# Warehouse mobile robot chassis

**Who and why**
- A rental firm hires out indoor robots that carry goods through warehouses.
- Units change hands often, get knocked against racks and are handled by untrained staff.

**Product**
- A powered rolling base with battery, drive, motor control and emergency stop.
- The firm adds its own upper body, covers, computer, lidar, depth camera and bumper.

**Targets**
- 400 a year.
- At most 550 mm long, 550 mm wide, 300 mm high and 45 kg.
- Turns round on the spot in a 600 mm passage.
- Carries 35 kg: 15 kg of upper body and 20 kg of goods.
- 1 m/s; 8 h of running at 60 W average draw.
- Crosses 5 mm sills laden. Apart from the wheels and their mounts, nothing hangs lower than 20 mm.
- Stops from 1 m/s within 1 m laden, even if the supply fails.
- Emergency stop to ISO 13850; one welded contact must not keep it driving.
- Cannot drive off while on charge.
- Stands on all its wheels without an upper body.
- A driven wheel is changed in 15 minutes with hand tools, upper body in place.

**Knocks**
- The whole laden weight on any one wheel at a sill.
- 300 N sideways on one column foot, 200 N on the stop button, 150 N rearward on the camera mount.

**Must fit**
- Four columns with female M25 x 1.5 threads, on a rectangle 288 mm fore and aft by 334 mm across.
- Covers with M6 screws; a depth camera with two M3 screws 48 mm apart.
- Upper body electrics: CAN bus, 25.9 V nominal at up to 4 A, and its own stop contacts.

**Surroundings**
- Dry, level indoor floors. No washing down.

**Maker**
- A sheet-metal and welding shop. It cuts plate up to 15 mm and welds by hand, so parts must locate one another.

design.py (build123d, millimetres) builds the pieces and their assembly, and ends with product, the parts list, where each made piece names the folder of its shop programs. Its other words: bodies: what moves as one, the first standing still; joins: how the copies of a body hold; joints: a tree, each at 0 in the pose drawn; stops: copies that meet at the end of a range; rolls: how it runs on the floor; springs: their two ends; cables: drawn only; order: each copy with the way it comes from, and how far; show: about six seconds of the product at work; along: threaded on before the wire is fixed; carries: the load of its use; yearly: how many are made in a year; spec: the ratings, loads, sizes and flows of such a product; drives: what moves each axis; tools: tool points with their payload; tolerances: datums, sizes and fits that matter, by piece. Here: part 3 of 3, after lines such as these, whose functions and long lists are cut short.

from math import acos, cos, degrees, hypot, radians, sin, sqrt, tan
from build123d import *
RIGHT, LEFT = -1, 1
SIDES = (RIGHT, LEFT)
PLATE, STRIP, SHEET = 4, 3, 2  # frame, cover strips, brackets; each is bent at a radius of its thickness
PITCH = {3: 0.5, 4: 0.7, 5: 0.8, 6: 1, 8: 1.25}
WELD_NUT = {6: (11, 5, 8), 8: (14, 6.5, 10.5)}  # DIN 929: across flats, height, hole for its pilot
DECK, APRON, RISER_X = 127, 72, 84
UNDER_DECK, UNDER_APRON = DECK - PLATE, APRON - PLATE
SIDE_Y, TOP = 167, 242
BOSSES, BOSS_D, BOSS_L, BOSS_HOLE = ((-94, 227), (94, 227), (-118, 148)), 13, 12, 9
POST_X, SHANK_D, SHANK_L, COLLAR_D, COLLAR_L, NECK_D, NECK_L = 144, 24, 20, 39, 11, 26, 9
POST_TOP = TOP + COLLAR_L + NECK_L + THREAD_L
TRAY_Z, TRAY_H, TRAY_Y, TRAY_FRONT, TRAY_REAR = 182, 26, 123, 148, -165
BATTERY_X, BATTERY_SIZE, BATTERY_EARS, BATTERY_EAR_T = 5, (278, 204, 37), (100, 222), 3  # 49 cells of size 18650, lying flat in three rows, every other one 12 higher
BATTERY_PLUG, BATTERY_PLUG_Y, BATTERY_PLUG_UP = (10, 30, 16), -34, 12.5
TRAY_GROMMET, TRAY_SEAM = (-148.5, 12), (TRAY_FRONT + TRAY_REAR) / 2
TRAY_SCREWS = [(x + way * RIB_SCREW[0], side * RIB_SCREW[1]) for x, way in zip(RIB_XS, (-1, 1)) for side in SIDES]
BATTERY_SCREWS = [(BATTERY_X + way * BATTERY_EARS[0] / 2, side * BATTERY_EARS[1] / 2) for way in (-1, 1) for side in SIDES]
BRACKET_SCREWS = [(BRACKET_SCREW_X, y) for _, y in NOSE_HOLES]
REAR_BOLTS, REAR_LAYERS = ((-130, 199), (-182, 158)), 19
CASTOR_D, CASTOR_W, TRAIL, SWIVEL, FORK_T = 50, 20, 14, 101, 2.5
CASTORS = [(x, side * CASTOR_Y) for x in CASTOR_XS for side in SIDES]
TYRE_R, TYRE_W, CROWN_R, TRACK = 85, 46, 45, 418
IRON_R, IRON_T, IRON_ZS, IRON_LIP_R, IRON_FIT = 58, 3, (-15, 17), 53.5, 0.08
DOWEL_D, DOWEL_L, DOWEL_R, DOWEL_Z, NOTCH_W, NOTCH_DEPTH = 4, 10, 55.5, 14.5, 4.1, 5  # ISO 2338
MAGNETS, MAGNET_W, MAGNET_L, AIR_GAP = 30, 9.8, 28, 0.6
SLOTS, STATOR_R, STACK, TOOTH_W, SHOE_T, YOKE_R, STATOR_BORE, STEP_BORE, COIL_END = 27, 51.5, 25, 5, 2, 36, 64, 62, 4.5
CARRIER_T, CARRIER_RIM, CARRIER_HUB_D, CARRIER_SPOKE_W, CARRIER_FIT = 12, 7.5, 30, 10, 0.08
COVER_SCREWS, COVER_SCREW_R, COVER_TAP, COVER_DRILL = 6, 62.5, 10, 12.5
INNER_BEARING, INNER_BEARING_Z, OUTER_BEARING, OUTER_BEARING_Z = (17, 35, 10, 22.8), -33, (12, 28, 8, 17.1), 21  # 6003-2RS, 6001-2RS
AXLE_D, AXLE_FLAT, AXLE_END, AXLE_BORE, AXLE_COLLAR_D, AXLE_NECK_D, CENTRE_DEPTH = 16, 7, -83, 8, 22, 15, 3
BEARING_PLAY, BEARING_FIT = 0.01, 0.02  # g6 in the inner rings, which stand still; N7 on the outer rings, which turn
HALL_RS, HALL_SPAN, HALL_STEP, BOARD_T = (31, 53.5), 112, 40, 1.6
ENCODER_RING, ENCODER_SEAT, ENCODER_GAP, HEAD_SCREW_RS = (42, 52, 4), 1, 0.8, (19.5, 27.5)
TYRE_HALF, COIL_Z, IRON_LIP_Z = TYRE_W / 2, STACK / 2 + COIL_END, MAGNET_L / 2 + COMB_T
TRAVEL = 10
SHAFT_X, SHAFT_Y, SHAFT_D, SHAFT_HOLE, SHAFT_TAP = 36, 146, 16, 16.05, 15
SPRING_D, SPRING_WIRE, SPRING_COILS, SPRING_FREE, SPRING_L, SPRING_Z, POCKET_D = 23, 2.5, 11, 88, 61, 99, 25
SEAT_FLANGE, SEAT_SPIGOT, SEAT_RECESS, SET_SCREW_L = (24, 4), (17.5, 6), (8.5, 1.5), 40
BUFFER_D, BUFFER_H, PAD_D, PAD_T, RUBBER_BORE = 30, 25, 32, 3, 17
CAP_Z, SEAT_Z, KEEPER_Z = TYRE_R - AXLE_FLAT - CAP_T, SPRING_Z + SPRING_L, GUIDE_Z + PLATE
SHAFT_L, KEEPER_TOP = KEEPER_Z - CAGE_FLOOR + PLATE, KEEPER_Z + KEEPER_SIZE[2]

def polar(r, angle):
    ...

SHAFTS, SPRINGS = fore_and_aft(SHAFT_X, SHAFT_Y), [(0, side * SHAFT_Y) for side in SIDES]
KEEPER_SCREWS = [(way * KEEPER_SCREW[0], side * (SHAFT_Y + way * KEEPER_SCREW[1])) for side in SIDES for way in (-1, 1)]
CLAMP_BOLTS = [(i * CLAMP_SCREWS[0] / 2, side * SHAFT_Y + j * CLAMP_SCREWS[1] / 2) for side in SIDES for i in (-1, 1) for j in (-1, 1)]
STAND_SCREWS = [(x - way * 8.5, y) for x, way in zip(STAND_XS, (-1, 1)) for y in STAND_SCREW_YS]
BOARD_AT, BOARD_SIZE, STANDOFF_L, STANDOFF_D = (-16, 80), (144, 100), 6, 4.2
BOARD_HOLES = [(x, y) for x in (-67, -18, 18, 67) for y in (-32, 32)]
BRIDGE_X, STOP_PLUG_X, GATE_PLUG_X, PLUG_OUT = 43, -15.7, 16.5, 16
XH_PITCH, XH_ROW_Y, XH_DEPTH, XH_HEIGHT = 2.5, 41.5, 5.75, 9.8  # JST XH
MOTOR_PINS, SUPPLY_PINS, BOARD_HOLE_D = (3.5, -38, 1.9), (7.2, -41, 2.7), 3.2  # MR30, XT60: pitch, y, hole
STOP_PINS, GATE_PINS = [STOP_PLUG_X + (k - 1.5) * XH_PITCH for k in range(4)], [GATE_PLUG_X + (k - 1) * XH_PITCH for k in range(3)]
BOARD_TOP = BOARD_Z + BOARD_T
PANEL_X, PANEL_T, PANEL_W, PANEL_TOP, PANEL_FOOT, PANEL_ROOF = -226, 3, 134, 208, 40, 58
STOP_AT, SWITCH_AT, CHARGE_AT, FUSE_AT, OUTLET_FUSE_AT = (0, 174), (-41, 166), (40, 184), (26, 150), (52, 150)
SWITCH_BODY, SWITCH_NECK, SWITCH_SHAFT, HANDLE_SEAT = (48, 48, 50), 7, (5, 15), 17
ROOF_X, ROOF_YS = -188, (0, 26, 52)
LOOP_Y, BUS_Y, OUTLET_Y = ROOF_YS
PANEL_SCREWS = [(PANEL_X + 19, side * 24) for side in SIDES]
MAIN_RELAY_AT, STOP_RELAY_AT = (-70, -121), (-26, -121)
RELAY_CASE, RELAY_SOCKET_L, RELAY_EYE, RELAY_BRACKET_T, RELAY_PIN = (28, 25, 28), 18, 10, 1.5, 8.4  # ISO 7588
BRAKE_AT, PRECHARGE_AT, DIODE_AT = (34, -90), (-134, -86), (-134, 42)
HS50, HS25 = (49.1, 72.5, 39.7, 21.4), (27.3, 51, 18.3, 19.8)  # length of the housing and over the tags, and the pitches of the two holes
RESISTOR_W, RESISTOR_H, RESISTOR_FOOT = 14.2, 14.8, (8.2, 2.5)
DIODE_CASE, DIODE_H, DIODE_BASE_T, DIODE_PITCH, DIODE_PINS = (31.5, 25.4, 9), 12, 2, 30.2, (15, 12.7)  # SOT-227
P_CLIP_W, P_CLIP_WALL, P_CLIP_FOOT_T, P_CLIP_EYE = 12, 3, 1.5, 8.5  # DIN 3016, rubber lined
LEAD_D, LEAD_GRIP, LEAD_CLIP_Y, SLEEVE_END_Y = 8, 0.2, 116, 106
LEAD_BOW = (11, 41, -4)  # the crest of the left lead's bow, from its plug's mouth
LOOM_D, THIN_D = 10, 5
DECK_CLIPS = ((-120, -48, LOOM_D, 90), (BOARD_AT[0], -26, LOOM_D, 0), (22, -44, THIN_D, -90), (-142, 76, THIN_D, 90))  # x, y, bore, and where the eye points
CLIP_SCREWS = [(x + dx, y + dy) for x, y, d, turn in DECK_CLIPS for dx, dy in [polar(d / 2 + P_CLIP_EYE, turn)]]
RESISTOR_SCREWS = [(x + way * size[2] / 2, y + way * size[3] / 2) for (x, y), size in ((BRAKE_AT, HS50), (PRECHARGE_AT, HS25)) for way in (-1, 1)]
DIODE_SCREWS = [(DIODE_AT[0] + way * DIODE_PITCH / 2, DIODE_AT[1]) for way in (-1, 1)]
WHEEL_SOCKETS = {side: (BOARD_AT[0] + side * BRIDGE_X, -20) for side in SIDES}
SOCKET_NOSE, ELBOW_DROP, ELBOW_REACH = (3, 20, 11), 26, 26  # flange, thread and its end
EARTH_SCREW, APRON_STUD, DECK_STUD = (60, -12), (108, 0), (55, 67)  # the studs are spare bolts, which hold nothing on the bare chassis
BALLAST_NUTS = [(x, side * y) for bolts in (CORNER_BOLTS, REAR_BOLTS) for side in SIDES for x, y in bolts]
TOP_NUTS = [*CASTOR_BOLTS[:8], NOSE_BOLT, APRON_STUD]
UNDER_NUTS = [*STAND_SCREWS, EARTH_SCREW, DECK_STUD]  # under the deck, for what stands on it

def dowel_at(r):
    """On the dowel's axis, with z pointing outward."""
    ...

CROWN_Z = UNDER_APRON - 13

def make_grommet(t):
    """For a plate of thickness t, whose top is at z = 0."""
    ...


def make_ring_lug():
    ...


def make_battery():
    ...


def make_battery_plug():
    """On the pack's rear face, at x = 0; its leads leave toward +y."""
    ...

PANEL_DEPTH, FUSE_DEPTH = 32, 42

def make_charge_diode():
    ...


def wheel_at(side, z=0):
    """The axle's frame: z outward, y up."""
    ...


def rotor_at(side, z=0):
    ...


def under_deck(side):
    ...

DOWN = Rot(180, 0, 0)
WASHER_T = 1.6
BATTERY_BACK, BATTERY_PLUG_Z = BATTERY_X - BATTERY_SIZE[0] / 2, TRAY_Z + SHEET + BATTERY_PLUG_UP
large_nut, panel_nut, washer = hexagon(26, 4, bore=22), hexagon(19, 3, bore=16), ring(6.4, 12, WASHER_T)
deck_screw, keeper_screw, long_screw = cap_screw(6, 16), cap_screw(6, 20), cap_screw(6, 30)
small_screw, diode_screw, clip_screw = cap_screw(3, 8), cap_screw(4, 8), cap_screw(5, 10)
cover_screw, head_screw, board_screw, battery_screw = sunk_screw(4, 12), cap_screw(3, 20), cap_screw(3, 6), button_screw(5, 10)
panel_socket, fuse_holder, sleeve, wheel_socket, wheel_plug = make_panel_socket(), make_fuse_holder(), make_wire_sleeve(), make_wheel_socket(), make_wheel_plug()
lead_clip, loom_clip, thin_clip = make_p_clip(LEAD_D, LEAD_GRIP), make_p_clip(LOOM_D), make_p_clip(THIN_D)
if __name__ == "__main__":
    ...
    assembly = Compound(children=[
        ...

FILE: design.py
        *[Pos(x, y, DECK + RESISTOR_FOOT[1]) * small_screw for x, y in RESISTOR_SCREWS],  # Resistor screw
        Pos(*DIODE_AT, DECK) * make_charge_diode(),  # Charge diode-1
        *[Pos(x, y, DECK + DIODE_BASE_T) * diode_screw for x, y in DIODE_SCREWS],  # Diode screw
        *[Pos(x, y, DECK) * Rot(0, 0, turn) * loom_clip for x, y, d, turn in DECK_CLIPS if d == LOOM_D],  # Loom clip
        *[Pos(x, y, DECK) * Rot(0, 0, turn) * thin_clip for x, y, d, turn in DECK_CLIPS if d == THIN_D],  # Wire clip
        *[Pos(x, y, DECK + P_CLIP_FOOT_T) * clip_screw for x, y in CLIP_SCREWS],  # Clip screw
        *[Pos(x, y, DECK + SHEET + WASHER_T) * deck_screw for x, y in STAND_SCREWS],  # Deck screw
        Pos(*EARTH_SCREW, DECK) * Rot(0, 0, 45) * make_ring_lug(),  # Earth lug-1
        Pos(*EARTH_SCREW, DECK + 1 + WASHER_T) * deck_screw,  # Earth screw-1
        *[under_deck(s) * wheel_socket for s in SIDES],  # Wheel socket
        *[Pos(*WHEEL_SOCKETS[s], DECK) * large_nut for s in SIDES],  # Socket nut
        *[under_deck(s) * wheel_plug for s in SIDES],  # Wheel plug
        Pos(*TRAY_GROMMET, TRAY_Z + SHEET) * Rot(0, 0, 90) * make_grommet(SHEET),  # Tray grommet-1
        Pos(BATTERY_X, 0, TRAY_Z + SHEET) * make_battery(),  # Battery-1
        Pos(BATTERY_BACK, BATTERY_PLUG_Y, BATTERY_PLUG_Z) * make_battery_plug(),  # Battery plug-1
        *[Pos(x, y, TRAY_Z + SHEET + BATTERY_EAR_T) * battery_screw for x, y in BATTERY_SCREWS],  # Battery screw
        *[Pos(x, y, CAP_Z) * DOWN * washer for x, y in CLAMP_BOLTS],  # Clamp washer
        *[Pos(x, y, KEEPER_TOP) * washer for x, y in SHAFTS],  # Shaft washer
        *[Pos(x, y, KEEPER_TOP) * washer for x, y in KEEPER_SCREWS],  # Keeper washer
        *[Pos(x, y, APRON + SHEET) * washer for x, y in BRACKET_SCREWS],  # Bracket washer
        *[Pos(x, y, DECK + SHEET) * washer for x, y in STAND_SCREWS],  # Deck washer
        *[Pos(x, y, TRAY_Z + SHEET) * washer for x, y in TRAY_SCREWS],  # Tray washer
        *[Pos(x, y, UNDER_DECK) * DOWN * washer for x, y in PANEL_SCREWS],  # Panel washer
        Pos(*EARTH_SCREW, DECK + 1) * washer,  # Earth washer-1
    ])

# ---------------------------------------------------------------- product

GREY, ZINC, BLACK = "#a3a6a4 paint", "zinc steel", "black plastic"
S235, S355, DC01, ALLOY = "mild steel S235", "structural steel S355", "steel DC01", "aluminium 6061-T6"


def made(material, finish, *names, **more):
    return {name: {"folder": name.lower().replace(" ", "_"), "material": material, "finish": finish, **more} for name in names}


def bought(what, *names, **more):
    return {name: {"bought": what, **more} for name in names}


def thread(male, d, start, end, pitch=None, at=(0, 0)):
    return {"male": male, "d": d, "pitch": pitch or PITCH[d], "from": [*at, start], "to": [*at, end]}


def copies(name, last, first=1):
    return [f"{name}-{k}" for k in range(first, last + 1)]


def share(side, *names, each=1):
    """The copies of those pieces on that side."""
    k = SIDES.index(side)
    return [copy for name in names for copy in copies(name, (k + 1) * each, k * each + 1)]


def put(names, way=None, travel=30, **more):
    return {"put": [names] if isinstance(names, str) else names, **({"from": list(way), "travel": travel} if way else {}), **more}


NAMES = {RIGHT: "right", LEFT: "left"}
CASTOR_NAMES = [f"{end} {NAMES[side]} castor" for end in ("front", "rear") for side in SIDES]
CASTOR = "plate swivel castor, double ball race, 50 x 20 grey polyurethane wheel on a nylon hub with ball bearings, 68 high, holes 44 x 44, 80 kg"
STATOR = "wound hub motor stator 103 x 25, 27 slots, stepped bore, notched for Hall latches, 24 V 250 W, brushless"
ENCODER = "magnetic ring encoder 52 x 42, 1024 pulses, 5 V, open-collector outputs"
BATTERY = "Li-ion battery pack 25.9 V 24.3 Ah, 7S7P, in a hard case with mounting ears, with 40 A protection board (BMS), thermistor, fused 5 A charge port and keyed four-pole plug"
MAIN_SWITCH = "rotary cam switch 48 V DC 40 A, body 48 x 48 x 50 with screw terminals, keyed 22 mm neck, and handle"
UP, BELOW, AHEAD, BEHIND = (0, 0, 1), (0, 0, -1), (1, 0, 0), (-1, 0, 0)

pieces = {
    **made(S235, GREY, "Base plate", "Side plate", "Post", "Cross rib", "Front bar", "Shelf", "Nose bar", "Right front strip", "Left front strip", "Right rear strip", "Left rear strip",
           "Guide cage", "Guide plate", "Tail guard", "Castor bracket", "Nose bracket", "Bracket rib", "Corner ballast plate", "Right corner ballast", "Left corner ballast",
           "Nose ballast plate", "Nose ballast slab", "Nose ballast block", "Rear ballast plate", "Right ballast foot", "Left ballast foot", "Switch panel"),
    **made(DC01, GREY, "Tray floor", "Tray rim", "Tray back", "Driver stand"),
    **made(ALLOY, "black anodised aluminium", "Wheel carriage"),
    **made("spring steel", "blackened steel", "Spring"),
    **made("rubber NR", "black rubber", "Tyre", "Rebound pad"),
    **made("aluminium A356", "polished aluminium", "Wheel shell", inside="black paint"),
    **made(ALLOY, "aluminium", "Wheel cover", "Bush spacer"),
    **made(S235, ZINC, "Back iron", "Axle cap", "Shaft keeper", "Spring seat"),
    **made("ABS", BLACK, "Window cover"),
    **made("PA12", BLACK, "Magnet comb"),
    **made(S355, ZINC, "Stator carrier"),
    **made("steel C45", "blackened steel", "Axle"),
    **made("FR4", "green", "Hall board", "Driver board"),
    **bought(STATOR, "Stator core", material="electrical steel M400-50A", finish="steel", grams=620),
    **bought(STATOR, "Stator winding", material="copper", finish="copper", grams=380),
    **bought(f"NdFeB N38H magnet {MAGNET_L} x {MAGNET_W} x 2.9, nickel plated", "Magnet", finish="nickel", grams=5.8),
    **bought("Hall latch DRV5013 in TO-92S", "Hall latch", finish=BLACK, grams=0.1),
    **bought(ENCODER, "Encoder ring", finish=BLACK, grams=8),
    **bought(ENCODER, "Encoder head", finish=BLACK, grams=4, threads=[thread(False, 3, -CARRIER_T / 2, -CARRIER_T / 2 - 10, at=(0, r)) for r in HEAD_SCREW_RS]),
    **bought("BEARING 6003", "Cover bearing inner ring", "Cover bearing outer ring"),
    **bought("BEARING 6001", "Shell bearing inner ring", "Shell bearing outer ring"),
    **bought("circlip DIN 471 17 x 1", "Circlip", material="spring steel", finish="blackened steel", flexible=True, grams=0.8),
    **bought("wave washer 12.3 x 17 x 0.3, three waves, 1.5 mm free", "Wave washer", material="spring steel", finish="steel", flexible=True, grams=0.3),
    **bought(f"ISO2338 {DOWEL_D}x{DOWEL_L}", "Rotor dowel"),
    **bought("parallel key DIN 6885 A 5 x 5 x 10", "Key", material="steel C45", finish="steel", grams=1.8),
    **bought(CASTOR, "Castor plate", material="steel DC01", finish=ZINC, grams=85),
    **bought(CASTOR, "Castor fork", material="steel DC01", finish=ZINC, grams=90),
    **bought(CASTOR, "Castor hub", material="PA6", finish="#d8d6d2 plastic", grams=30),
    **bought(CASTOR, "Castor tyre", material="TPU", finish="#7d8282 rubber", grams=17),
    **bought("linear ball bush LM16UU, 16 x 28 x 37, sealed, 770 N running and 1180 N static", "Ball bush", material="bearing steel 100Cr6", finish="steel", grams=70),
    **bought(f"linear shaft 16 g6 x {SHAFT_L}, induction hardened to 60 HRC, ground and chromed, one end tapped M6", "Guide shaft", material="hardened shaft steel", finish="chrome", grams=233,
             threads=[thread(False, 6, 0, -SHAFT_TAP)]),
    **bought(f"hollow rubber buffer {BUFFER_D} x {RUBBER_BORE} x {BUFFER_H}, 70 Shore A", "Bump buffer", material="rubber NR", finish="black rubber", grams=14),
    **bought(f"ISO4026 M8x{SET_SCREW_L}", "Preload screw", finish=ZINC),
    **bought("ISO4035 M8", "Lock nut", finish=ZINC),
    **bought("round weld nut M6, 13 x 12", "Weld boss", material=S235, finish=GREY, grams=10, threads=[thread(False, 6, 2, -BOSS_L)]),
    **bought("weld nut DIN 929 M6", "Weld nut", "Base nut", "Deck nut", "Lug nut", "Castor nut", "Foot nut", material=S235, finish=GREY, grams=3, threads=[thread(False, 6, -0.8, WELD_NUT[6][1])]),
    **bought("weld nut DIN 929 M8", "Ballast nut", material=S235, finish=GREY, grams=6, threads=[thread(False, 8, -0.8, WELD_NUT[8][1])]),
    **bought("ISO10642 M8x100 with thread lock", "Stack bolt", finish=ZINC),
    **bought("ISO10642 M8x45 with thread lock", "Corner bolt", finish=ZINC),
    **bought("ISO10642 M6x45 with thread lock", "Nose bolt", finish=ZINC),
    **bought("ISO10642 M4x12 with thread lock", "Cover screw"),
    **bought("ISO4017 M6x16 with thread lock", "Castor bolt", "Apron stud", finish=ZINC),
    **bought("ISO4017 M6x20 with thread lock", "Deck stud", finish=ZINC),

    **bought("ISO4762 M6x30 with thread lock", "Bracket screw", "Clamp screw", finish=ZINC),
    **bought("ISO4762 M6x20 with thread lock", "Shaft screw", finish=ZINC),
    **bought("ISO4762 M6x16 with thread lock", "Deck screw", "Earth screw", "Tray screw", "Keeper screw", "Panel screw", finish=ZINC),
    **bought("ISO4762 M5x10 with thread lock", "Relay screw", "Clip screw", "Lead clip screw", finish=ZINC),
    **bought("ISO4762 M4x8 with thread lock", "Diode screw", finish=ZINC),
    **bought("ISO4762 M3x8 with thread lock", "Resistor screw", "Handle screw", finish=ZINC),
    **bought("ISO4762 M3x20 with thread lock", "Encoder screw"),
    **bought("ISO4762 M3x6 with thread lock", "Board screw"),
    **bought("ISO7380 M5x10 with thread lock", "Battery screw"),
    **bought("ISO7089 M6", "Clamp washer", "Bracket washer", "Deck washer", "Tray washer", "Shaft washer", "Keeper washer", "Panel washer", "Earth washer"),
    **bought("CLINCH M5", "Clinch nut"),
    **bought("self-adhesive engraved label 80 x 22 x 0.8, reading: spring screw above its nut: laden upper body 3.5 mm, no upper body 13.5 mm", "Setting label", finish="white plastic", grams=2),
    **bought(f"STANDOFF M3x{STANDOFF_L}", "Standoff"),
    **bought("oval rubber grommet for a hole of 30 x 18 in 2 mm sheet", "Tray grommet", material="rubber EPDM", finish="black rubber", grams=2),
    **bought("crimp ring lug M6", "Earth lug", material="copper", finish="tin", grams=2),
    **bought(BATTERY, "Battery", finish="#20242a plastic", grams=2800),
    **bought(BATTERY, "Battery plug", finish="yellow plastic", grams=10),  # sold with the pack, but wired to the chassis, and pulled to change the pack
    **bought("MR30 three-pole board socket with its plug, 30 A", "Motor plug", finish="yellow plastic", grams=4),
    **bought("XT60 two-pole board socket with its plug, 60 A", "Supply plug", finish="yellow plastic", grams=8),
    **bought("JST XH eight-pole upright board socket with its plug", "Sensor plug", finish="white plastic", grams=2),
    **bought("JST XH three-pole upright board socket with its plug", "Bus plug", finish="white plastic", grams=1),
    **bought("JST XH four-pole board socket with its plug", "Stop plug", finish="white plastic", grams=1),
    **bought("JST XH three-pole board socket with its plug", "Gate plug", finish="white plastic", grams=1),
    **bought("emergency stop button 22 mm, keyed, latching, two normally closed contacts, 30 V 3 A", "Emergency stop button", finish="red plastic", grams=35, threads=[thread(True, 22, 0, -13, 1)]),
    **bought(MAIN_SWITCH, "Main switch", finish=BLACK, grams=130, threads=[thread(True, 22, 0, SWITCH_NECK, 1), thread(False, 3, SWITCH_SHAFT[1], SWITCH_NECK)]),
    **bought(MAIN_SWITCH, "Main switch handle", finish=BLACK, grams=5),
    **bought("panel fuse holder 6.3 x 32 with 30 A fuse", "Fuse holder", finish=BLACK, grams=15, threads=[thread(True, 16, 0, -13, 1)]),
    **bought("panel fuse holder 6.3 x 32 with 5 A slow fuse", "Outlet fuse holder", finish=BLACK, grams=15, threads=[thread(True, 16, 0, -13, 1)]),
    **bought("GX16 four-pole charge socket with female contacts, 29.4 V 4 A", "Charge socket", finish="nickel", grams=14, threads=[thread(True, 16, 0, -13, 1), thread(True, 16, 2, 7, 1)]),
    **bought("GX16 four-pole bridging cap", "Charge cap", finish="nickel", grams=6, threads=[thread(False, 16, 2, 7, 1)]),
    **bought("GX16 three-pole socket for the CAN bus", "Bus socket", finish="nickel", grams=14, threads=[thread(True, 16, 0, -13, 1)]),
    **bought("GX16 two-pole socket with female contacts, 29.4 V 5 A", "Power outlet socket", finish="nickel", grams=14, threads=[thread(True, 16, 0, -13, 1)]),
    **bought("GX16 five-pole socket for the two stop loops", "Stop loop socket", finish="nickel", grams=14, threads=[thread(True, 16, 0, -13, 1), thread(True, 16, 2, 7, 1)]),
    **bought("GX16 five-pole bridging cap", "Bridging cap", finish="nickel", grams=6, threads=[thread(False, 16, 2, 7, 1)]),
    **bought("keyed hybrid panel socket M22, three poles of 25 A and eight for signals", "Wheel socket", finish=BLACK, grams=20,
             threads=[thread(True, 22, 0, -13, 1), thread(True, SOCKET_NOSE[1], SOCKET_NOSE[0], SOCKET_NOSE[2], 1)]),
    **bought("keyed hybrid elbow plug with screw collar and cord grip, three poles of 25 A and eight for signals", "Wheel plug", finish=BLACK, grams=25,
             threads=[thread(False, SOCKET_NOSE[1], SOCKET_NOSE[0], SOCKET_NOSE[2], 1)]),
    **bought("power relay ISO 7588 maxi, changeover, 30 V DC 60 A, coil 12 V 1.8 W, with bracket and socket", "Stop relay", finish=BLACK, grams=60),
    **bought("power relay ISO 7588 maxi, normally open, 30 V DC 70 A, coil 12 V 1.8 W, with bracket and socket", "Main relay", finish=BLACK, grams=60),
    **bought("aluminium-housed resistor HS50, 0.47 ohm, rated 50 W", "Braking resistor", material=ALLOY, finish="aluminium", grams=32),
    **bought("aluminium-housed resistor HS25, 47 ohm, rated 25 W", "Precharge resistor", material=ALLOY, finish="aluminium", grams=14),
    **bought("Schottky diode 100 V 40 A in SOT-227, with insulated base and screw terminals", "Charge diode", finish=BLACK, grams=30),
    **bought("glue-lined heat-shrink sleeving, 8 across as shrunk, 235 long, trimmed at the plug", "Wire sleeve", material="LDPE", finish="black rubber", flexible=True, grams=3),
    **{name: {"bought": f"rubber-lined P-clip DIN 3016, {d} x {P_CLIP_W}", "material": DC01, "finish": "black rubber", "grams": 5}
       for name, d in (("Lead clip", LEAD_D), ("Loom clip", LOOM_D), ("Wire clip", THIN_D))},
    **bought("panel nut M22 x 1", "Switch nut", "Socket nut", finish="nickel", grams=5, threads=[thread(False, 22, 0, 4, 1)]),
    **bought("panel nut M16 x 1", "Panel nut", finish="nickel", grams=3, threads=[thread(False, 16, 0, 3, 1)]),
}

NUTS_ON_TOP, NUTS_UNDER = [*copies("Base nut", len(TOP_NUTS)), *copies("Ballast nut", len(BALLAST_NUTS))], copies("Deck nut", len(UNDER_NUTS))
bodies, joints, stops, springs, drives = {"frame": []}, [], [], [], []
joins = [
    *[[name, "Base plate-1", "weld"] for name in (*copies("Side plate", 2), *copies("Guide cage", 2), *copies("Castor bracket", 2), *copies("Tail guard", 2), "Nose bar-1")],  # MIG fillets, stitched
    *[[name, "Base plate-1", "weld"] for name in NUTS_ON_TOP + NUTS_UNDER],  # tacks
    *[[f"Lug nut-{k}", f"Cross rib-{(k + 1) // 2}", "weld"] for k in range(1, 5)],
    *[[name, "Switch panel-1", "weld"] for name in copies("Foot nut", 2)],
    ["Tray rim-1", "Tray floor-1", "weld"], ["Tray back-1", "Tray floor-1", "weld"], ["Tray back-1", "Tray rim-1", "weld"], ["Bracket rib-1", "Nose bracket-1", "weld"],  # TIG
    *[[name, "Tray floor-1", "press"] for name in copies("Clinch nut", 4)],
    *[[name, "Driver stand-1", "press"] for name in copies("Standoff", len(BOARD_HOLES))],
    *[[name, "Driver board-1", "solder"] for name in (*copies("Motor plug", 2), *copies("Sensor plug", 2), "Bus plug-1", "Supply plug-1", "Stop plug-1", "Gate plug-1")],
]
for k, side in enumerate(SIDES, 1):
    name, wall = NAMES[side], f"Side plate-{k}"
    slide, wheel_name, strips = f"{name} suspension", f"{name} wheel", [f"{NAMES[side].title()} {end} strip-1" for end in ("front", "rear")]
    bodies[f"{name} carriage"] = [
        *share(side, "Wheel carriage", "Axle cap", "Axle", "Key", "Wire sleeve", "Stator carrier", "Stator core", "Stator winding", "Hall board", "Encoder head", "Circlip", "Wave washer", "Cover bearing inner ring", "Shell bearing inner ring"),
        *share(side, "Lead clip", "Lead clip screw"), *share(side, "Encoder screw", "Bush spacer", each=2), *share(side, "Hall latch", each=3), *share(side, "Ball bush", "Clamp screw", "Clamp washer", each=4)]
    bodies[wheel_name] = [
        *share(side, "Wheel shell", "Back iron", "Rotor dowel", "Magnet comb", "Tyre", "Wheel cover", "Encoder ring", "Cover bearing outer ring", "Shell bearing outer ring"),
        *share(side, "Magnet", each=MAGNETS), *share(side, "Cover screw", each=COVER_SCREWS)]
    joints += [{"name": slide, "type": "slide", "on": "frame", "moves": f"{name} carriage", "at": [0, side * SHAFT_Y, TYRE_R], "axis": list(UP), "range": [-TRAVEL, TRAVEL]},
               {"name": wheel_name, "type": "hinge", "on": f"{name} carriage", "moves": wheel_name, "at": [0, side * TRACK / 2, TYRE_R], "axis": [0, 1, 0]}]
    stops += [{"joint": slide, "at": way * TRAVEL, "between": [f"Wheel carriage-{k}", f"{rubber}-{2 * k}"]} for way, rubber in ((1, "Bump buffer"), (-1, "Rebound pad"))]
    springs.append({"copy": f"Spring-{k}", "from": ["frame", [*SPRINGS[k - 1], SEAT_Z]], "to": [f"{name} carriage", [*SPRINGS[k - 1], SPRING_Z]]})
    drives.append({"joint": wheel_name, "by": share(side, "Stator core", "Back iron"), "rated": 5, "peak": 13, "speed": 680, "brake": False})  # 1 m/s
    joins += [[other, wall, "weld"] for other in (f"Post-{k}", f"Post-{k + 2}", *copies("Cross rib", 2), "Front bar-1", "Shelf-1", *strips, *share(side, "Weld boss", each=len(BOSSES)))]
    joins += [[f"Guide plate-{k}", other, "weld"] for other in (wall, *copies("Cross rib", 2))]
    joins += [[strip, other, "weld"] for strip, nut in zip(strips, (k, k + 2)) for other in ("Base plate-1", f"Weld nut-{nut}")]
    joins += [[*share(side, a, b), how] for a, b, how in (
        ("Stator carrier", "Axle", "press"), ("Stator core", "Stator carrier", "press"), ("Hall board", "Stator winding", "glue"), ("Circlip", "Axle", "snap"),
        ("Cover bearing outer ring", "Wheel cover", "press"), ("Shell bearing outer ring", "Wheel shell", "press"), ("Rotor dowel", "Wheel shell", "press"),
        ("Back iron", "Wheel shell", "press"), ("Magnet comb", "Back iron", "glue"), ("Tyre", "Wheel shell", "press"), ("Encoder ring", "Wheel cover", "glue"),
        ("Lead clip", "Wire sleeve", "clamp"), ("Window cover", "Side plate", "glue"), ("Setting label", "Side plate", "glue"))]
    joins += [[copy, f"{other}-{k}", how] for piece, each, other, how in (
        ("Castor nut", 4, "Castor bracket", "weld"), ("Rebound pad", 2, "Guide cage", "glue"), ("Bump buffer", 2, "Guide plate", "glue"), ("Ball bush", 4, "Wheel carriage", "glue"),
        ("Hall latch", 3, "Hall board", "solder"), ("Hall latch", 3, "Stator core", "glue"), ("Magnet", MAGNETS, "Back iron", "glue")) for copy in share(side, piece, each=each)]
for k, (name, (x, y)) in enumerate(zip(CASTOR_NAMES, CASTORS), 1):
    along = polar(TRAIL, SWIVEL)
    bodies[f"{name} fork"], bodies[f"{name} wheel"] = [f"Castor fork-{k}"], [f"Castor hub-{k}", f"Castor tyre-{k}"]
    joints += [{"name": f"{name} swivel", "type": "hinge", "on": "frame", "moves": f"{name} fork", "at": [x, y, CROWN_Z], "axis": [0, 0, 1]},
               {"name": f"{name} roll", "type": "hinge", "on": f"{name} fork", "moves": f"{name} wheel", "at": [x + along[0], y + along[1], CASTOR_D / 2], "axis": [*polar(1, SWIVEL - 90), 0]}]


def wheel_steps(side):
    """The hub motor, built on the bench; the axle cap is clipped to its lead, and the plug goes on last."""
    out, back, name = (0, side, 0), (0, -side, 0), NAMES[side]
    magnets, radial = share(side, "Magnet", each=MAGNETS), (rotor_at(side) * dowel_at(0)).z_axis.direction
    return {"group": f"{name} hub motor", "steps": [
        put(share(side, "Axle")), put(share(side, "Wire sleeve"), in_place="threaded"), put(share(side, "Key"), BELOW, 10), put(share(side, "Stator carrier"), out, 40),
        put(share(side, "Stator core", "Stator winding"), out, 50), put(share(side, "Encoder head"), back, 70), put(share(side, "Encoder screw", each=2), out, 40),
        {"group": f"{name} sensors", "steps": [put(share(side, "Hall board")), put(share(side, "Hall latch", each=3), out, 15)]}, put(f"@{name} sensors", back, 70), put(share(side, "Wave washer"), out, 15),
        {"group": f"{name} cover", "steps": [put(share(side, "Wheel cover")), put(share(side, "Cover bearing inner ring", "Cover bearing outer ring"), out, 20), put(share(side, "Encoder ring"), out, 10)]},
        put(f"@{name} cover", back, 70), put(share(side, "Circlip"), back, 60),
        {"group": f"{name} rotor", "steps": [
            put(share(side, "Wheel shell")), put(share(side, "Rotor dowel"), radial, 15), put(share(side, "Back iron"), back, 45), put(share(side, "Magnet comb"), back, 45),
            put(share(side, "Shell bearing inner ring", "Shell bearing outer ring"), back, 60), put(magnets, back, 45), put(share(side, "Tyre"), back, 55)]},
        put(f"@{name} rotor", out, 60), put(share(side, "Cover screw", each=COVER_SCREWS), back, 20),
        put(share(side, "Lead clip"), back, 20), put(share(side, "Axle cap"), BELOW, 10), put(share(side, "Lead clip screw"), UP, 20)]}


def suspension_steps(side):
    """The carriage slides into its cage under the side plate, and is lifted; the spring drops in through the guide plate, and is set last. The shafts' screws are tightened once the shafts are home.

    The wheel comes off again from below, by its plug and four screws.
    """
    out, name, bushes = (0, side, 0), NAMES[side], share(side, "Ball bush", each=4)

    def down_and_out(drop, reach):
        return [[0, 0, -drop], [0, side * reach, 0]]

    return [
        put(share(side, "Window cover"), path=down_and_out(60, 20)), put(share(side, "Bump buffer", each=2), path=down_and_out(60, 50)),
        {"group": f"{name} slide", "steps": [put(share(side, "Wheel carriage")), put(bushes[::2], BELOW, 100), put(share(side, "Bush spacer", each=2), BELOW, 60), put(bushes[1::2], BELOW, 40)]},
        put(f"@{name} slide", path=down_and_out(TRAVEL + 2, 70)), put(share(side, "Rebound pad", each=2), out, 60), put(share(side, "Spring"), UP, 150), put(share(side, "Spring seat"), UP, 100),
        {"group": f"{name} guides", "steps": [
            put(share(side, "Shaft keeper")), put(share(side, "Guide shaft", each=2), BELOW, 10), put(share(side, "Shaft washer", each=2), UP, 10), put(share(side, "Shaft screw", each=2), UP, 25)]},
        put(f"@{name} guides", UP, 220), put(share(side, "Keeper washer", each=2), UP, 10), put(share(side, "Keeper screw", each=2), UP, 20),
        put(share(side, "Preload screw"), UP, 45), put(share(side, "Lock nut"), UP, 25), put(share(side, "Setting label"), (0, -side, 0), 20),
        wheel_steps(side), put(f"@{name} hub motor", path=down_and_out(AXLE_D, 110)),
        put(share(side, "Clamp washer", each=4), BELOW, 45), put(share(side, "Clamp screw", each=4), BELOW, 70), put(share(side, "Wheel plug"), BELOW, 20)]


def ballast_steps(side):
    name, plates = NAMES[side], share(side, "Rear ballast plate", each=REAR_LAYERS)
    return [
        {"group": f"{name} stack", "steps": [put(f"{name.title()} ballast foot-1"), *[put(plate, UP) for plate in reversed(plates)]]},
        put(f"@{name} stack", BELOW, 100), put(share(side, "Stack bolt", each=2), BELOW, 105),
        put(share(side, "Corner ballast plate"), BELOW), put(f"{name.title()} corner ballast-1", BELOW), put(share(side, "Corner bolt", each=2), BELOW, 50)]


order = [
    put("Base plate-1"), put(NUTS_ON_TOP, UP, 10), put(NUTS_UNDER, BELOW, 10),
    *[step for side in SIDES for step in (
        {"group": f"{NAMES[side]} castor bracket", "steps": [put(share(side, "Castor bracket")), put(share(side, "Castor nut", each=4), UP, 60)]}, put(f"@{NAMES[side]} castor bracket", BELOW))],
    put(copies("Guide cage", 2), BELOW), put(copies("Tail guard", 2), UP),
    *[step for side in SIDES for step in (
        {"group": f"{NAMES[side]} side", "steps": [put(share(side, "Side plate")), put(share(side, "Weld boss", each=len(BOSSES)), (0, -side, 0), 15)]}, put(f"@{NAMES[side]} side", UP, 80))],
    *[step for k in (1, 2) for step in (
        {"group": f"rib {k}", "steps": [put(f"Cross rib-{k}"), put(copies("Lug nut", 2 * k, 2 * k - 1), BELOW, 10)]}, put(f"@rib {k}", UP, 90))],
    *[put(share(side, "Guide plate"), path=[[0, -side * 50, 0], [0, 0, 80]]) for side in SIDES],
    put("Shelf-1", AHEAD, 100), put("Front bar-1", AHEAD), put(copies("Post", 4), UP), put("Nose bar-1", UP),
    *[step for k, (end, side) in enumerate(((end, side) for end in ("front", "rear") for side in SIDES), 1) for step in (
        {"group": f"{NAMES[side]} {end} strip", "steps": [put(f"{NAMES[side].title()} {end} strip-1"), put(f"Weld nut-{k}", BELOW, 10)]}, put(f"@{NAMES[side]} {end} strip", (0, side, 0), 60))],
    put(copies("Wheel socket", 2), BELOW), put(copies("Socket nut", 2), UP, 20),
    *suspension_steps(RIGHT), *suspension_steps(LEFT),
    *[put([f"Castor {part}-{k}" for part in ("plate", "fork", "hub", "tyre")], BELOW) for k in range(1, 5)],
    *[put(f"Castor bolt-{k}", path=[[0, 0, -17], [*polar(12, 45 + 90 * corner), 0], [0, 0, -60]]) for k, corner in enumerate(4 * (2, 1, 3, 0), 1)], put(["Apron stud-1", "Deck stud-1"], BELOW),
    *ballast_steps(RIGHT), *ballast_steps(LEFT),
    *[put(f"Nose ballast {layer}-1", BELOW) for layer in ("plate", "slab", "block")], put("Nose bolt-1", BELOW, 50),
    put("Nose ballast slab-2", BELOW), put("Nose ballast block-2", BELOW),
    {"group": "nose bracket", "steps": [put("Nose bracket-1"), put("Bracket rib-1", BEHIND)]}, put("@nose bracket", UP, 60), put(copies("Bracket washer", 2), path=[[0, 0, 10], [-12, 0, 0], [0, 0, 45]]), put(copies("Bracket screw", 2), UP, 32),
    put("Earth lug-1", UP, 10), put("Earth washer-1", UP, 10), put("Earth screw-1", UP, 20),
    {"group": "stand", "steps": [put("Driver stand-1"), put(copies("Standoff", len(BOARD_HOLES)), BELOW, 10)]}, put("@stand", path=[[0, 0, 12], [0, -18, 0], [0, 0, 120]]),
    put(copies("Deck washer", 4), UP, 10), put(copies("Deck screw", 4), UP, 20),
    put(["Main relay-1", "Stop relay-1", "Braking resistor-1", "Precharge resistor-1", "Charge diode-1", *copies("Loom clip", 2), *copies("Wire clip", 2)], UP, 130),
    put([*copies("Relay screw", 2), *copies("Resistor screw", 4), *copies("Diode screw", 2), *copies("Clip screw", 4)], UP, 20),
    {"group": "driver", "steps": [put("Driver board-1"), put([*copies("Motor plug", 2), *copies("Sensor plug", 2), "Bus plug-1", "Supply plug-1", "Stop plug-1", "Gate plug-1"], UP, 15)]},
    put("@driver", path=[[0, 0, 3], [0, -5, 0], [0, 0, 100]]), put(copies("Board screw", len(BOARD_HOLES)), UP, 10),
    {"group": "panel", "steps": [
        put("Switch panel-1"), put(copies("Foot nut", 2), UP, 10), put(["Emergency stop button-1", "Fuse holder-1", "Outlet fuse holder-1", "Charge socket-1"], BEHIND, 45),
        put(["Switch nut-1", *copies("Panel nut", 3)], AHEAD, 70), put(["Stop loop socket-1", "Bus socket-1", "Power outlet socket-1"], UP, 20), put(copies("Panel nut", 6, 4), BELOW, 16),
        put("Main switch-1", AHEAD, 80), put("Switch nut-2", BEHIND, 20), put(["Main switch handle-1", "Charge cap-1"], BEHIND, 15), put("Handle screw-1", BEHIND, 15), put("Bridging cap-1", UP, 10)]},
    put("@panel", UP, 80), put(copies("Panel washer", 2), BELOW, 10), put(copies("Panel screw", 2), BELOW, 20),
    {"group": "tray", "steps": [put("Tray floor-1"), put("Tray rim-1", UP), put("Tray back-1", UP), put(copies("Clinch nut", 4), BELOW, 10), put("Tray grommet-1", UP, 15)]},
    put("@tray", UP, 100), put(copies("Tray washer", 4), UP, 10), put(copies("Tray screw", 4), UP, 20),
    put(["Battery-1", "Battery plug-1"], UP, 100), put(copies("Battery screw", 4), UP, 15),
]

# Supply rails
#   25.9 V, 30 A: battery plug, fuse, main switch, main relay (70 A), the stop relay's make contact (60 A), supply plug, both bridges; wires of 3.3 mm2. Both motors at peak torque
#     and full speed draw 22 A, and 28 A from an empty pack. The earth lug ties the frame to minus, on a spot that is masked for coating.
#   25.9 V, 5 A: main switch, outlet fuse, and from there the power outlet (computer, lidar and camera) and the board's converters, which stay on when the drives are stopped.
#   29.4 V, 4 A: charge socket, charge diode, battery plug, and the pack's own charge port with its 5 A fuse. The diode keeps the socket dead.
#   12 V, 0.7 A: step-down converter on the board, for the gate drivers and both stop loops. 5 V, 0.2 A: Hall latches and encoders. 3.3 V, 0.1 A: controller and CAN port.
# Two stop loops, each through its own contact of the tail's button and its own poles of the loop socket, and each ending in a transistor that the controller holds on:
#   the first, from the stop plug, also passes the charge cap, so that the robot can't drive with the charger's lead on, and holds the stop relay;
#   the second, from the gate plug, holds the main relay and feeds the bootstrap of all six upper MOSFETs, so that without it no bridge can drive.
#   The upper body's lead takes the place of the bridging cap, and puts its stop button at hand height (ISO 13850), the bumper and the lidar's stop contacts into both loops.
# Starting: the stop relay closes first, and the precharge resistor across the main relay fills the bridges' 880 uF with 0.6 A at most; the main relay follows after 0.2 s, on 0.3 V.
#   The controller reads both loops and the bridges' rail, and doesn't start if the rail shows that either contact has welded.
# Braking: in a stop the controller shorts the phases through the lower MOSFETs, pulsed to 0.8 m/s2. When any supply fails, the stop relay's break contact lays the braking resistor
#   across the bridges; the motors feed it through the MOSFETs' diodes, and the laden robot stops from 1 m/s in about 0.8 m, with 90 N at most, which keeps its castors down.
#   A 5 kW clamp on the bridges' rail takes the braking energy if the pack refuses it. The robot is for level floors, and has no holding brake.
# Each motor: three phase wires of 1.5 mm2 (7 A rated, 18 A peak) from its bridge's motor plug, through the wheel socket in the deck and the wheel plug.
# Each Hall board, with the winding's thermistor and the encoder that is wired to it: one eight-core lead from its sensor plug, through the same socket and plug.
# The computer in the upper body gives its orders over the CAN bus, through the bus socket. The three leads to the upper body rise behind the tray, through the frame's open top.
WIRE_SPREAD, ARCH_Z = 1.45, TRAY_Z - 3
PLUG_Y, SMALL_PLUG_Y, PLUG_Z = BOARD_AT[1] - BOARD_SIZE[1] / 2 - PLUG_OUT, BOARD_AT[1] - BOARD_SIZE[1] / 2 - 6, BOARD_TOP + 3
XH_Y, SOCKET_TOP, SWITCH_DEPTH = BOARD_AT[1] + XH_ROW_Y, UNDER_DECK + PANEL_DEPTH / 2, PANEL_T + SWITCH_BODY[2]
LEFTWARD, RIGHTWARD = (0, 1, 0), (0, -1, 0)


def cable(d, colour, *through):
    return {"d": d, "finish": f"{colour} rubber", "through": list(through)}


def on_frame(point, way):
    return ["frame", list(point), list(way)]


def in_motor(side, point, way):
    """A point of a cable in the axle's frame."""
    return [f"{NAMES[side]} carriage", list((wheel_at(side) * Pos(*point)).position), [-side * way[0], side * way[2], way[1]]]


def s_bend(start, end, way, across=0):
    """The middle and the end of two equal arcs, from start to end, which are both passed along way."""
    chord, way = (end - start).normalized(), Vector(way)
    slant = chord * (2 * chord.dot(way)) - way
    return [on_frame(at + along.cross(Vector(UP)) * across, along) for at, along in (((start + end) / 2, slant), (end, way))]


def free_lead(side, across=0, up=0):
    """From the clip on the axle cap, in a slack S, into the wheel's plug. The left plug lies nearly in line with its axle, so that lead has its slack in a bow."""
    x, y = WHEEL_SOCKETS[side]
    start, mouth = Vector(0, side * SLEEVE_END_Y, TYRE_R + up), Vector(x, y + side * ELBOW_REACH, UNDER_DECK - ELBOW_DROP + up)
    marks = [start, mouth + Vector(LEAD_BOW), mouth] if side == LEFT else [start, mouth]
    return [in_motor(side, (across, up, SLEEVE_END_Y - TRACK / 2), (0, 0, -1)), *[point for a, b in zip(marks, marks[1:]) for point in s_bend(a, b, (0, -side, 0), across)]]


def to_wheel_plug(side, across, up):
    """One wire's way from the axle's slot, along its bore and in the sleeve to the wheel's plug."""
    a, b = across * WIRE_SPREAD, up * WIRE_SPREAD
    return [in_motor(side, (a, -10, -14.5 + 1.3 * b), (0, 1, 0)), in_motor(side, (a, b, -25), (0, 0, -1)), *free_lead(side, a, b)]


def motor_cables(side):
    x, y = WHEEL_SOCKETS[side]
    gap_z, pad_r, tooth = -(STACK / 2 + COIL_Z) / 2, HALL_RS[0] + 2, 360 / SLOTS
    phases = (("yellow", -1, -1, -1), ("green", 0, -1, 1), ("blue", 1, 1, -1))
    return [
        *[cable(2.4, colour, in_motor(side, (*polar(YOKE_R + 0.5, -90 + k * tooth), gap_z), (*polar(-1, -90 + k * tooth), 0)), *to_wheel_plug(side, across, up)) for colour, k, across, up in phases],
        *[cable(2.4, colour, on_frame((x - side * k * MOTOR_PINS[0], y + 4, SOCKET_TOP), UP), on_frame((x - side * k * MOTOR_PINS[0], PLUG_Y, PLUG_Z), LEFTWARD)) for colour, k, _, _ in phases],
        cable(3, "black", in_motor(side, (*polar(pad_r, -60), -COIL_Z + 1.5), (*polar(-1, -45), 0)), *to_wheel_plug(side, 1, 1)),
        cable(LEAD_D, "black", *free_lead(side)),
        cable(3, "black", on_frame((x, y - 3, SOCKET_TOP), UP), on_frame((x, PLUG_Y + 6, ARCH_Z), LEFTWARD), on_frame((x, XH_Y - 16, ARCH_Z), LEFTWARD),
              on_frame((x, XH_Y, BOARD_TOP + XH_HEIGHT), (0, 1, -1.5))),
        cable(1.6, "grey", in_motor(side, (-CARRIER_SPOKE_W / 2, 22, gap_z), (-1, 0, 0)), in_motor(side, (-21, 0, gap_z), (0, -1, 0)),
              in_motor(side, (*polar(pad_r, -120), -COIL_Z + 0.8), (0, -1, 0)))]


def from_battery(pole, aside=0):
    """From that pole of the battery's plug down through the tray's grommet."""
    return [on_frame((BATTERY_BACK - BATTERY_PLUG[0] / 2 + aside / 2, BATTERY_PLUG_Y + BATTERY_PLUG[1] / 2, BATTERY_PLUG_Z + 6 - 4 * pole), LEFTWARD),
            on_frame((TRAY_GROMMET[0] + aside, TRAY_GROMMET[1] + 7 - 4.5 * pole, TRAY_Z), BELOW)]


def behind(at, depth, way, across=0, up=0):
    """A terminal at the back of a part in the panel."""
    return on_frame((PANEL_X + depth, at[0] + across, at[1] + up), way)


def under_roof(y, way, across=0, along=0):
    """A terminal of a socket for the upper body."""
    return on_frame((ROOF_X + along, y + across, PANEL_TOP - PANEL_DEPTH / 2), way)


def on_relay(at, pin, way, aside=0):
    """A lead at a relay's socket: 30 is the common, 87 the make and 87a the break contact, 86 and 85 are the coil."""
    u, w = {"30": (0, -1), "87": (0, 1), "87a": (0, 0), "86": (-1, 0), "85": (1, 0)}[pin]
    return on_frame((at[0] + u * RELAY_PIN + aside, at[1] + RELAY_EYE + RELAY_CASE[1] + RELAY_SOCKET_L, DECK + RELAY_CASE[2] / 2 + w * RELAY_PIN), way)


def on_tag(at, size, end, way):
    """A resistor's tag, at its front (1) or rear end (-1)."""
    return on_frame((at[0] + end * size[1] / 2, at[1], DECK + RESISTOR_H / 2), way)


def on_diode(end, way):
    return on_frame((DIODE_AT[0] - DIODE_PINS[0] / 2, DIODE_AT[1] + end * DIODE_PINS[1] / 2, DECK + DIODE_H), way)


def in_clip(k, way, across=0, up=0):
    """Through one of the deck's clips, in this lane of its bore."""
    x, y, d, turn = DECK_CLIPS[k]
    lane = Vector(x, y, DECK + d / 2 + P_CLIP_WALL + up) + Vector(*polar(across, turn))
    return [on_frame(lane + Vector(way) * (end * P_CLIP_W / 2), way) for end in (-1, 1)]


def in_loom(across, up):
    """Through the first clip, along the deck, and round the right wheel's socket."""
    return [*in_clip(0, AHEAD, across, up), on_frame((BOARD_AT[0] - 20, DECK_CLIPS[0][1] + across - 2, DECK + LOOM_D / 2 + P_CLIP_WALL + up + 3), AHEAD)]


def to_board(x, across, up, end=SMALL_PLUG_Y):
    """Through the second clip, and up into a plug at x on the board."""
    lane = in_clip(1, LEFTWARD, across, up)
    return [*lane, *s_bend(Vector(lane[-1][1]), Vector(BOARD_AT[0] + x, end, PLUG_Z), LEFTWARD)]


def to_minus(across):
    """Through the third clip, and into the supply plug beside the battery's lead."""
    return [*in_clip(2, BEHIND, across), on_frame((across, -26, 144 - across), (-1, 2, 1.5)), on_frame((BOARD_AT[0] + MINUS + 3.3, PLUG_Y, PLUG_Z + across), LEFTWARD)]


PLUS, MINUS = -SUPPLY_PINS[0] / 2, SUPPLY_PINS[0] / 2
cables = [
    *motor_cables(RIGHT), *motor_cables(LEFT),
    # Drives
    cable(4, "red", *from_battery(0), behind(FUSE_AT, FUSE_DEPTH, BEHIND, across=2, up=2.5)),
    cable(4, "red", behind(FUSE_AT, FUSE_DEPTH, AHEAD, across=-2, up=-2.5), on_frame((-156, -2, 148), RIGHTWARD), behind(SWITCH_AT, SWITCH_DEPTH, BEHIND, across=16, up=-16)),
    cable(4, "red", behind(SWITCH_AT, SWITCH_DEPTH, AHEAD, across=-12, up=-16), *in_clip(0, AHEAD, -2.05, -2), on_frame((-88, -50, 133), AHEAD), on_relay(MAIN_RELAY_AT, "30", RIGHTWARD)),
    cable(4, "red", on_relay(MAIN_RELAY_AT, "87", LEFTWARD), on_frame((-48, -48, 150), AHEAD), on_relay(STOP_RELAY_AT, "87", RIGHTWARD)),
    cable(4, "red", on_relay(STOP_RELAY_AT, "30", LEFTWARD), *to_board(PLUS, 0, -2.9, PLUG_Y)),
    cable(4, "black", *from_battery(1), on_frame((-147, -18, 146), (0, -1, -0.5)), *in_loom(2.05, -2), *to_board(MINUS, 0, 1.2, PLUG_Y)),
    # Precharge and braking
    cable(2.4, "red", behind(SWITCH_AT, SWITCH_DEPTH, AHEAD, across=-17, up=-16), on_frame((-162, -70, 144), (0, -1, -0.6)), on_tag(PRECHARGE_AT, HS25, -1, (0.4, -1, -0.5))),
    cable(2.4, "red", on_tag(PRECHARGE_AT, HS25, 1, (1, 1, 0.3)), on_frame((-86, -55, 149), AHEAD), on_relay(MAIN_RELAY_AT, "87", RIGHTWARD, -3.3)),
    cable(2.4, "red", on_relay(STOP_RELAY_AT, "87a", LEFTWARD), on_frame((-15, -57, 145), AHEAD), on_frame((-4, -70, 143), (0, -1, -0.3)), on_tag(BRAKE_AT, HS50, -1, (0.2, -1, -0.3))),
    cable(2.4, "black", on_tag(BRAKE_AT, HS50, 1, LEFTWARD), *to_minus(1.25)),
    # Upper body and the board's converters
    cable(2, "red", behind(SWITCH_AT, SWITCH_DEPTH, AHEAD, across=-12, up=-11), on_frame((-160, -36, 158), LEFTWARD), on_frame((-166, 34, 160), LEFTWARD), behind(OUTLET_FUSE_AT, FUSE_DEPTH, BEHIND, across=-3)),
    cable(2, "red", behind(OUTLET_FUSE_AT, FUSE_DEPTH, AHEAD, across=3, up=2), on_frame((-173, 55, 166), UP), under_roof(OUTLET_Y, UP, 3)),
    cable(2, "black", *from_battery(1, -3.5), on_frame((-168, 30, 168), (-1, 1, 0)), under_roof(OUTLET_Y, UP, -3)),
    cable(1.6, "red", behind(OUTLET_FUSE_AT, FUSE_DEPTH, AHEAD, across=3, up=-2), on_frame((-160, 30, 143), RIGHTWARD), on_frame((-142, -24, 140), (0.2, -1, 0)), *in_loom(3.4, 1), *to_board(STOP_PINS[3], -2.6, 2.6)),
    cable(3, "violet", on_frame((BOARD_AT[0], XH_Y, BOARD_TOP + XH_HEIGHT), (-0.5, -1, 1.5)), on_frame((BOARD_AT[0] - 16, XH_Y - 18, ARCH_Z - 2), (-1, -1, -0.15)), on_frame((-84, 76, 168), (-1, 0, -0.2)),
          *in_clip(3, BEHIND), on_frame((-168, 60, 150), (-0.2, -1, 1.2)), under_roof(BUS_Y, UP)),
    # Charging
    cable(2, "red", behind(CHARGE_AT, PANEL_DEPTH / 2, AHEAD, 3, -3), on_frame((-166, 46, 172), (1, 0, -0.6)), on_diode(1, BELOW)),
    cable(2, "red", *from_battery(2, 3), on_diode(-1, BELOW)),
    cable(2, "black", *from_battery(3), on_frame((-168, 16, 170), (-1, 1, 0)), behind(CHARGE_AT, PANEL_DEPTH / 2, BEHIND, -3, -3)),
    # First stop loop, and the stop relay's coil
    cable(1.6, "orange", behind(STOP_AT, PANEL_DEPTH, AHEAD, 4, -4), on_frame((-154, -18, 164), (0.4, -1, -0.4)), *in_loom(1.7, 2.6), *to_board(STOP_PINS[0], 0, 4.1)),
    cable(1.6, "orange", behind(STOP_AT, PANEL_DEPTH, AHEAD, 4, 4), under_roof(LOOP_Y, UP, 3, 3)),
    cable(1.6, "orange", under_roof(LOOP_Y, BELOW, 4.5, -2), on_frame((-192, 20, 184), LEFTWARD), behind(CHARGE_AT, PANEL_DEPTH / 2, BEHIND, -3, 3)),
    cable(1.6, "orange", behind(CHARGE_AT, PANEL_DEPTH / 2, AHEAD, 3, 3), on_frame((-174, 20, 178), (0.2, -1, -0.2)), on_frame((-151, -24, 160), (0.4, -1, -0.5)), *in_clip(0, AHEAD, 0, 2.6),
          on_frame((-52, -53, 141), AHEAD), on_relay(STOP_RELAY_AT, "86", RIGHTWARD, -0.9)),
    cable(1.6, "orange", on_relay(STOP_RELAY_AT, "86", LEFTWARD, 0.9), *to_board(STOP_PINS[1], -3.2, 0.8)),
    cable(1.6, "brown", on_relay(STOP_RELAY_AT, "85", LEFTWARD), *to_board(STOP_PINS[2], 3, -1)),
    # Second stop loop, and the main relay's coil
    cable(1.6, "blue", behind(STOP_AT, PANEL_DEPTH, AHEAD, -4, -4), on_frame((-156, -24, 163), (0.5, -1, -0.4)), *in_loom(1.7, 1), *to_board(GATE_PINS[0], 2.6, 2.6)),
    cable(1.6, "blue", behind(STOP_AT, PANEL_DEPTH, AHEAD, -4, 4), under_roof(LOOP_Y, UP, -4, 1)),
    cable(1.6, "blue", under_roof(LOOP_Y, BELOW, -1, 5), on_frame((-156, -28, 166), (0.5, -1, -0.7)), *in_clip(0, AHEAD, -1.7, 2.6), on_frame((-94, -52, 140), AHEAD), on_relay(MAIN_RELAY_AT, "86", RIGHTWARD, -0.9)),
    cable(1.6, "blue", on_relay(MAIN_RELAY_AT, "86", LEFTWARD, 0.9), on_frame((-46, -52, 137), AHEAD), *to_board(GATE_PINS[1], -3, -1)),
    cable(1.6, "brown", on_relay(MAIN_RELAY_AT, "85", LEFTWARD), on_frame((-46, -55, 138), AHEAD), *to_board(GATE_PINS[2], 3.2, 0.8)),
    # Frame
    cable(2.4, "green", on_frame(Vector(*EARTH_SCREW, DECK + 2) - Vector(*polar(18, 45)), (-1, -1, 0.3)), *to_minus(-1.25)),
]

RUN = 450


def castors_at(heading, run):
    """All four castors, trailing toward that heading, after rolling so far."""
    return {f"{name} {joint}": value for name in CASTOR_NAMES for joint, value in (("swivel", heading - SWIVEL), ("roll", round(degrees(2 * run / CASTOR_D))))}


show = [
    {"move": {"roll": 40, **castors_at(180, 40)}, "seconds": 0.8}, {"move": {"roll": RUN, **castors_at(180, RUN)}, "seconds": 1.6},
    {"move": {"right suspension": TRAVEL}, "seconds": 0.4}, {"move": {"right suspension": 0, "left suspension": TRAVEL}, "seconds": 0.5}, {"move": {"left suspension": 0}, "seconds": 0.4},
    {"move": {"roll": RUN - 60, **castors_at(0, RUN + 60)}, "seconds": 0.8}, {"move": {"roll": 0, **castors_at(0, 2 * RUN)}, "seconds": 1.6}]

product = {
    "name": "Warehouse mobile robot chassis",
    "yearly": 400,
    "pieces": pieces, "bodies": bodies, "joins": joins, "joints": joints, "stops": stops, "springs": springs, "drives": drives, "order": order, "cables": cables,
    "rolls": {"along": [1, 0, 0], "wheels": [["right wheel", "Tyre-1"], ["left wheel", "Tyre-2"]]},
    "carries": [{"on": copies("Post", 4), "newtons": 350}],
    "tools": [{"on": "Post-1", "at": [POST_X, -SIDE_Y, POST_TOP], "payload_kg": 35}],  # upper body and goods rest on all four posts, not on this one alone
    "show": show,
    "tolerances": {  # the bearings' seats are 35 N7 and 28 N7, and the back iron's shrink fit is 116 H7/s7
        "Wheel cover": {"features": [{"at": [0, (INNER_BEARING[1] - BEARING_FIT) / 2, INNER_BEARING_Z + INNER_BEARING[2] / 2], "size": [-0.013, 0.012]}]},
        "Wheel shell": {"features": [{"at": [0, (OUTER_BEARING[1] - BEARING_FIT) / 2, OUTER_BEARING_Z + OUTER_BEARING[2] / 2], "size": [-0.008, 0.013]}, {"at": [0, IRON_R, 0], "size": "H7"}]},
        "Back iron": {"datums": [[0, IRON_R + IRON_FIT / 2, 0]], "features": [{"at": [0, IRON_R + IRON_FIT / 2, 0], "size": [0, 0.035]}]}},
    "spec": {
        "size": [None, None, POST_TOP], "grams": 35000,
        "volts": 25.9, "watts": 60, "run_hours": 8,
        "loads": [
            *[{"on": f"{wheel}-1", "newtons": 725, "way": list(UP)} for wheel in ("Tyre", "Castor tyre")],  # the laden robot's whole weight on one wheel, at a sill
            {"on": "Emergency stop button-1", "newtons": 200, "way": list(AHEAD)},
            {"on": "Post-1", "newtons": 300, "way": [0, 1, 0]},
            {"on": "Nose bracket-1", "newtons": 150, "way": list(BEHIND)}]},
}
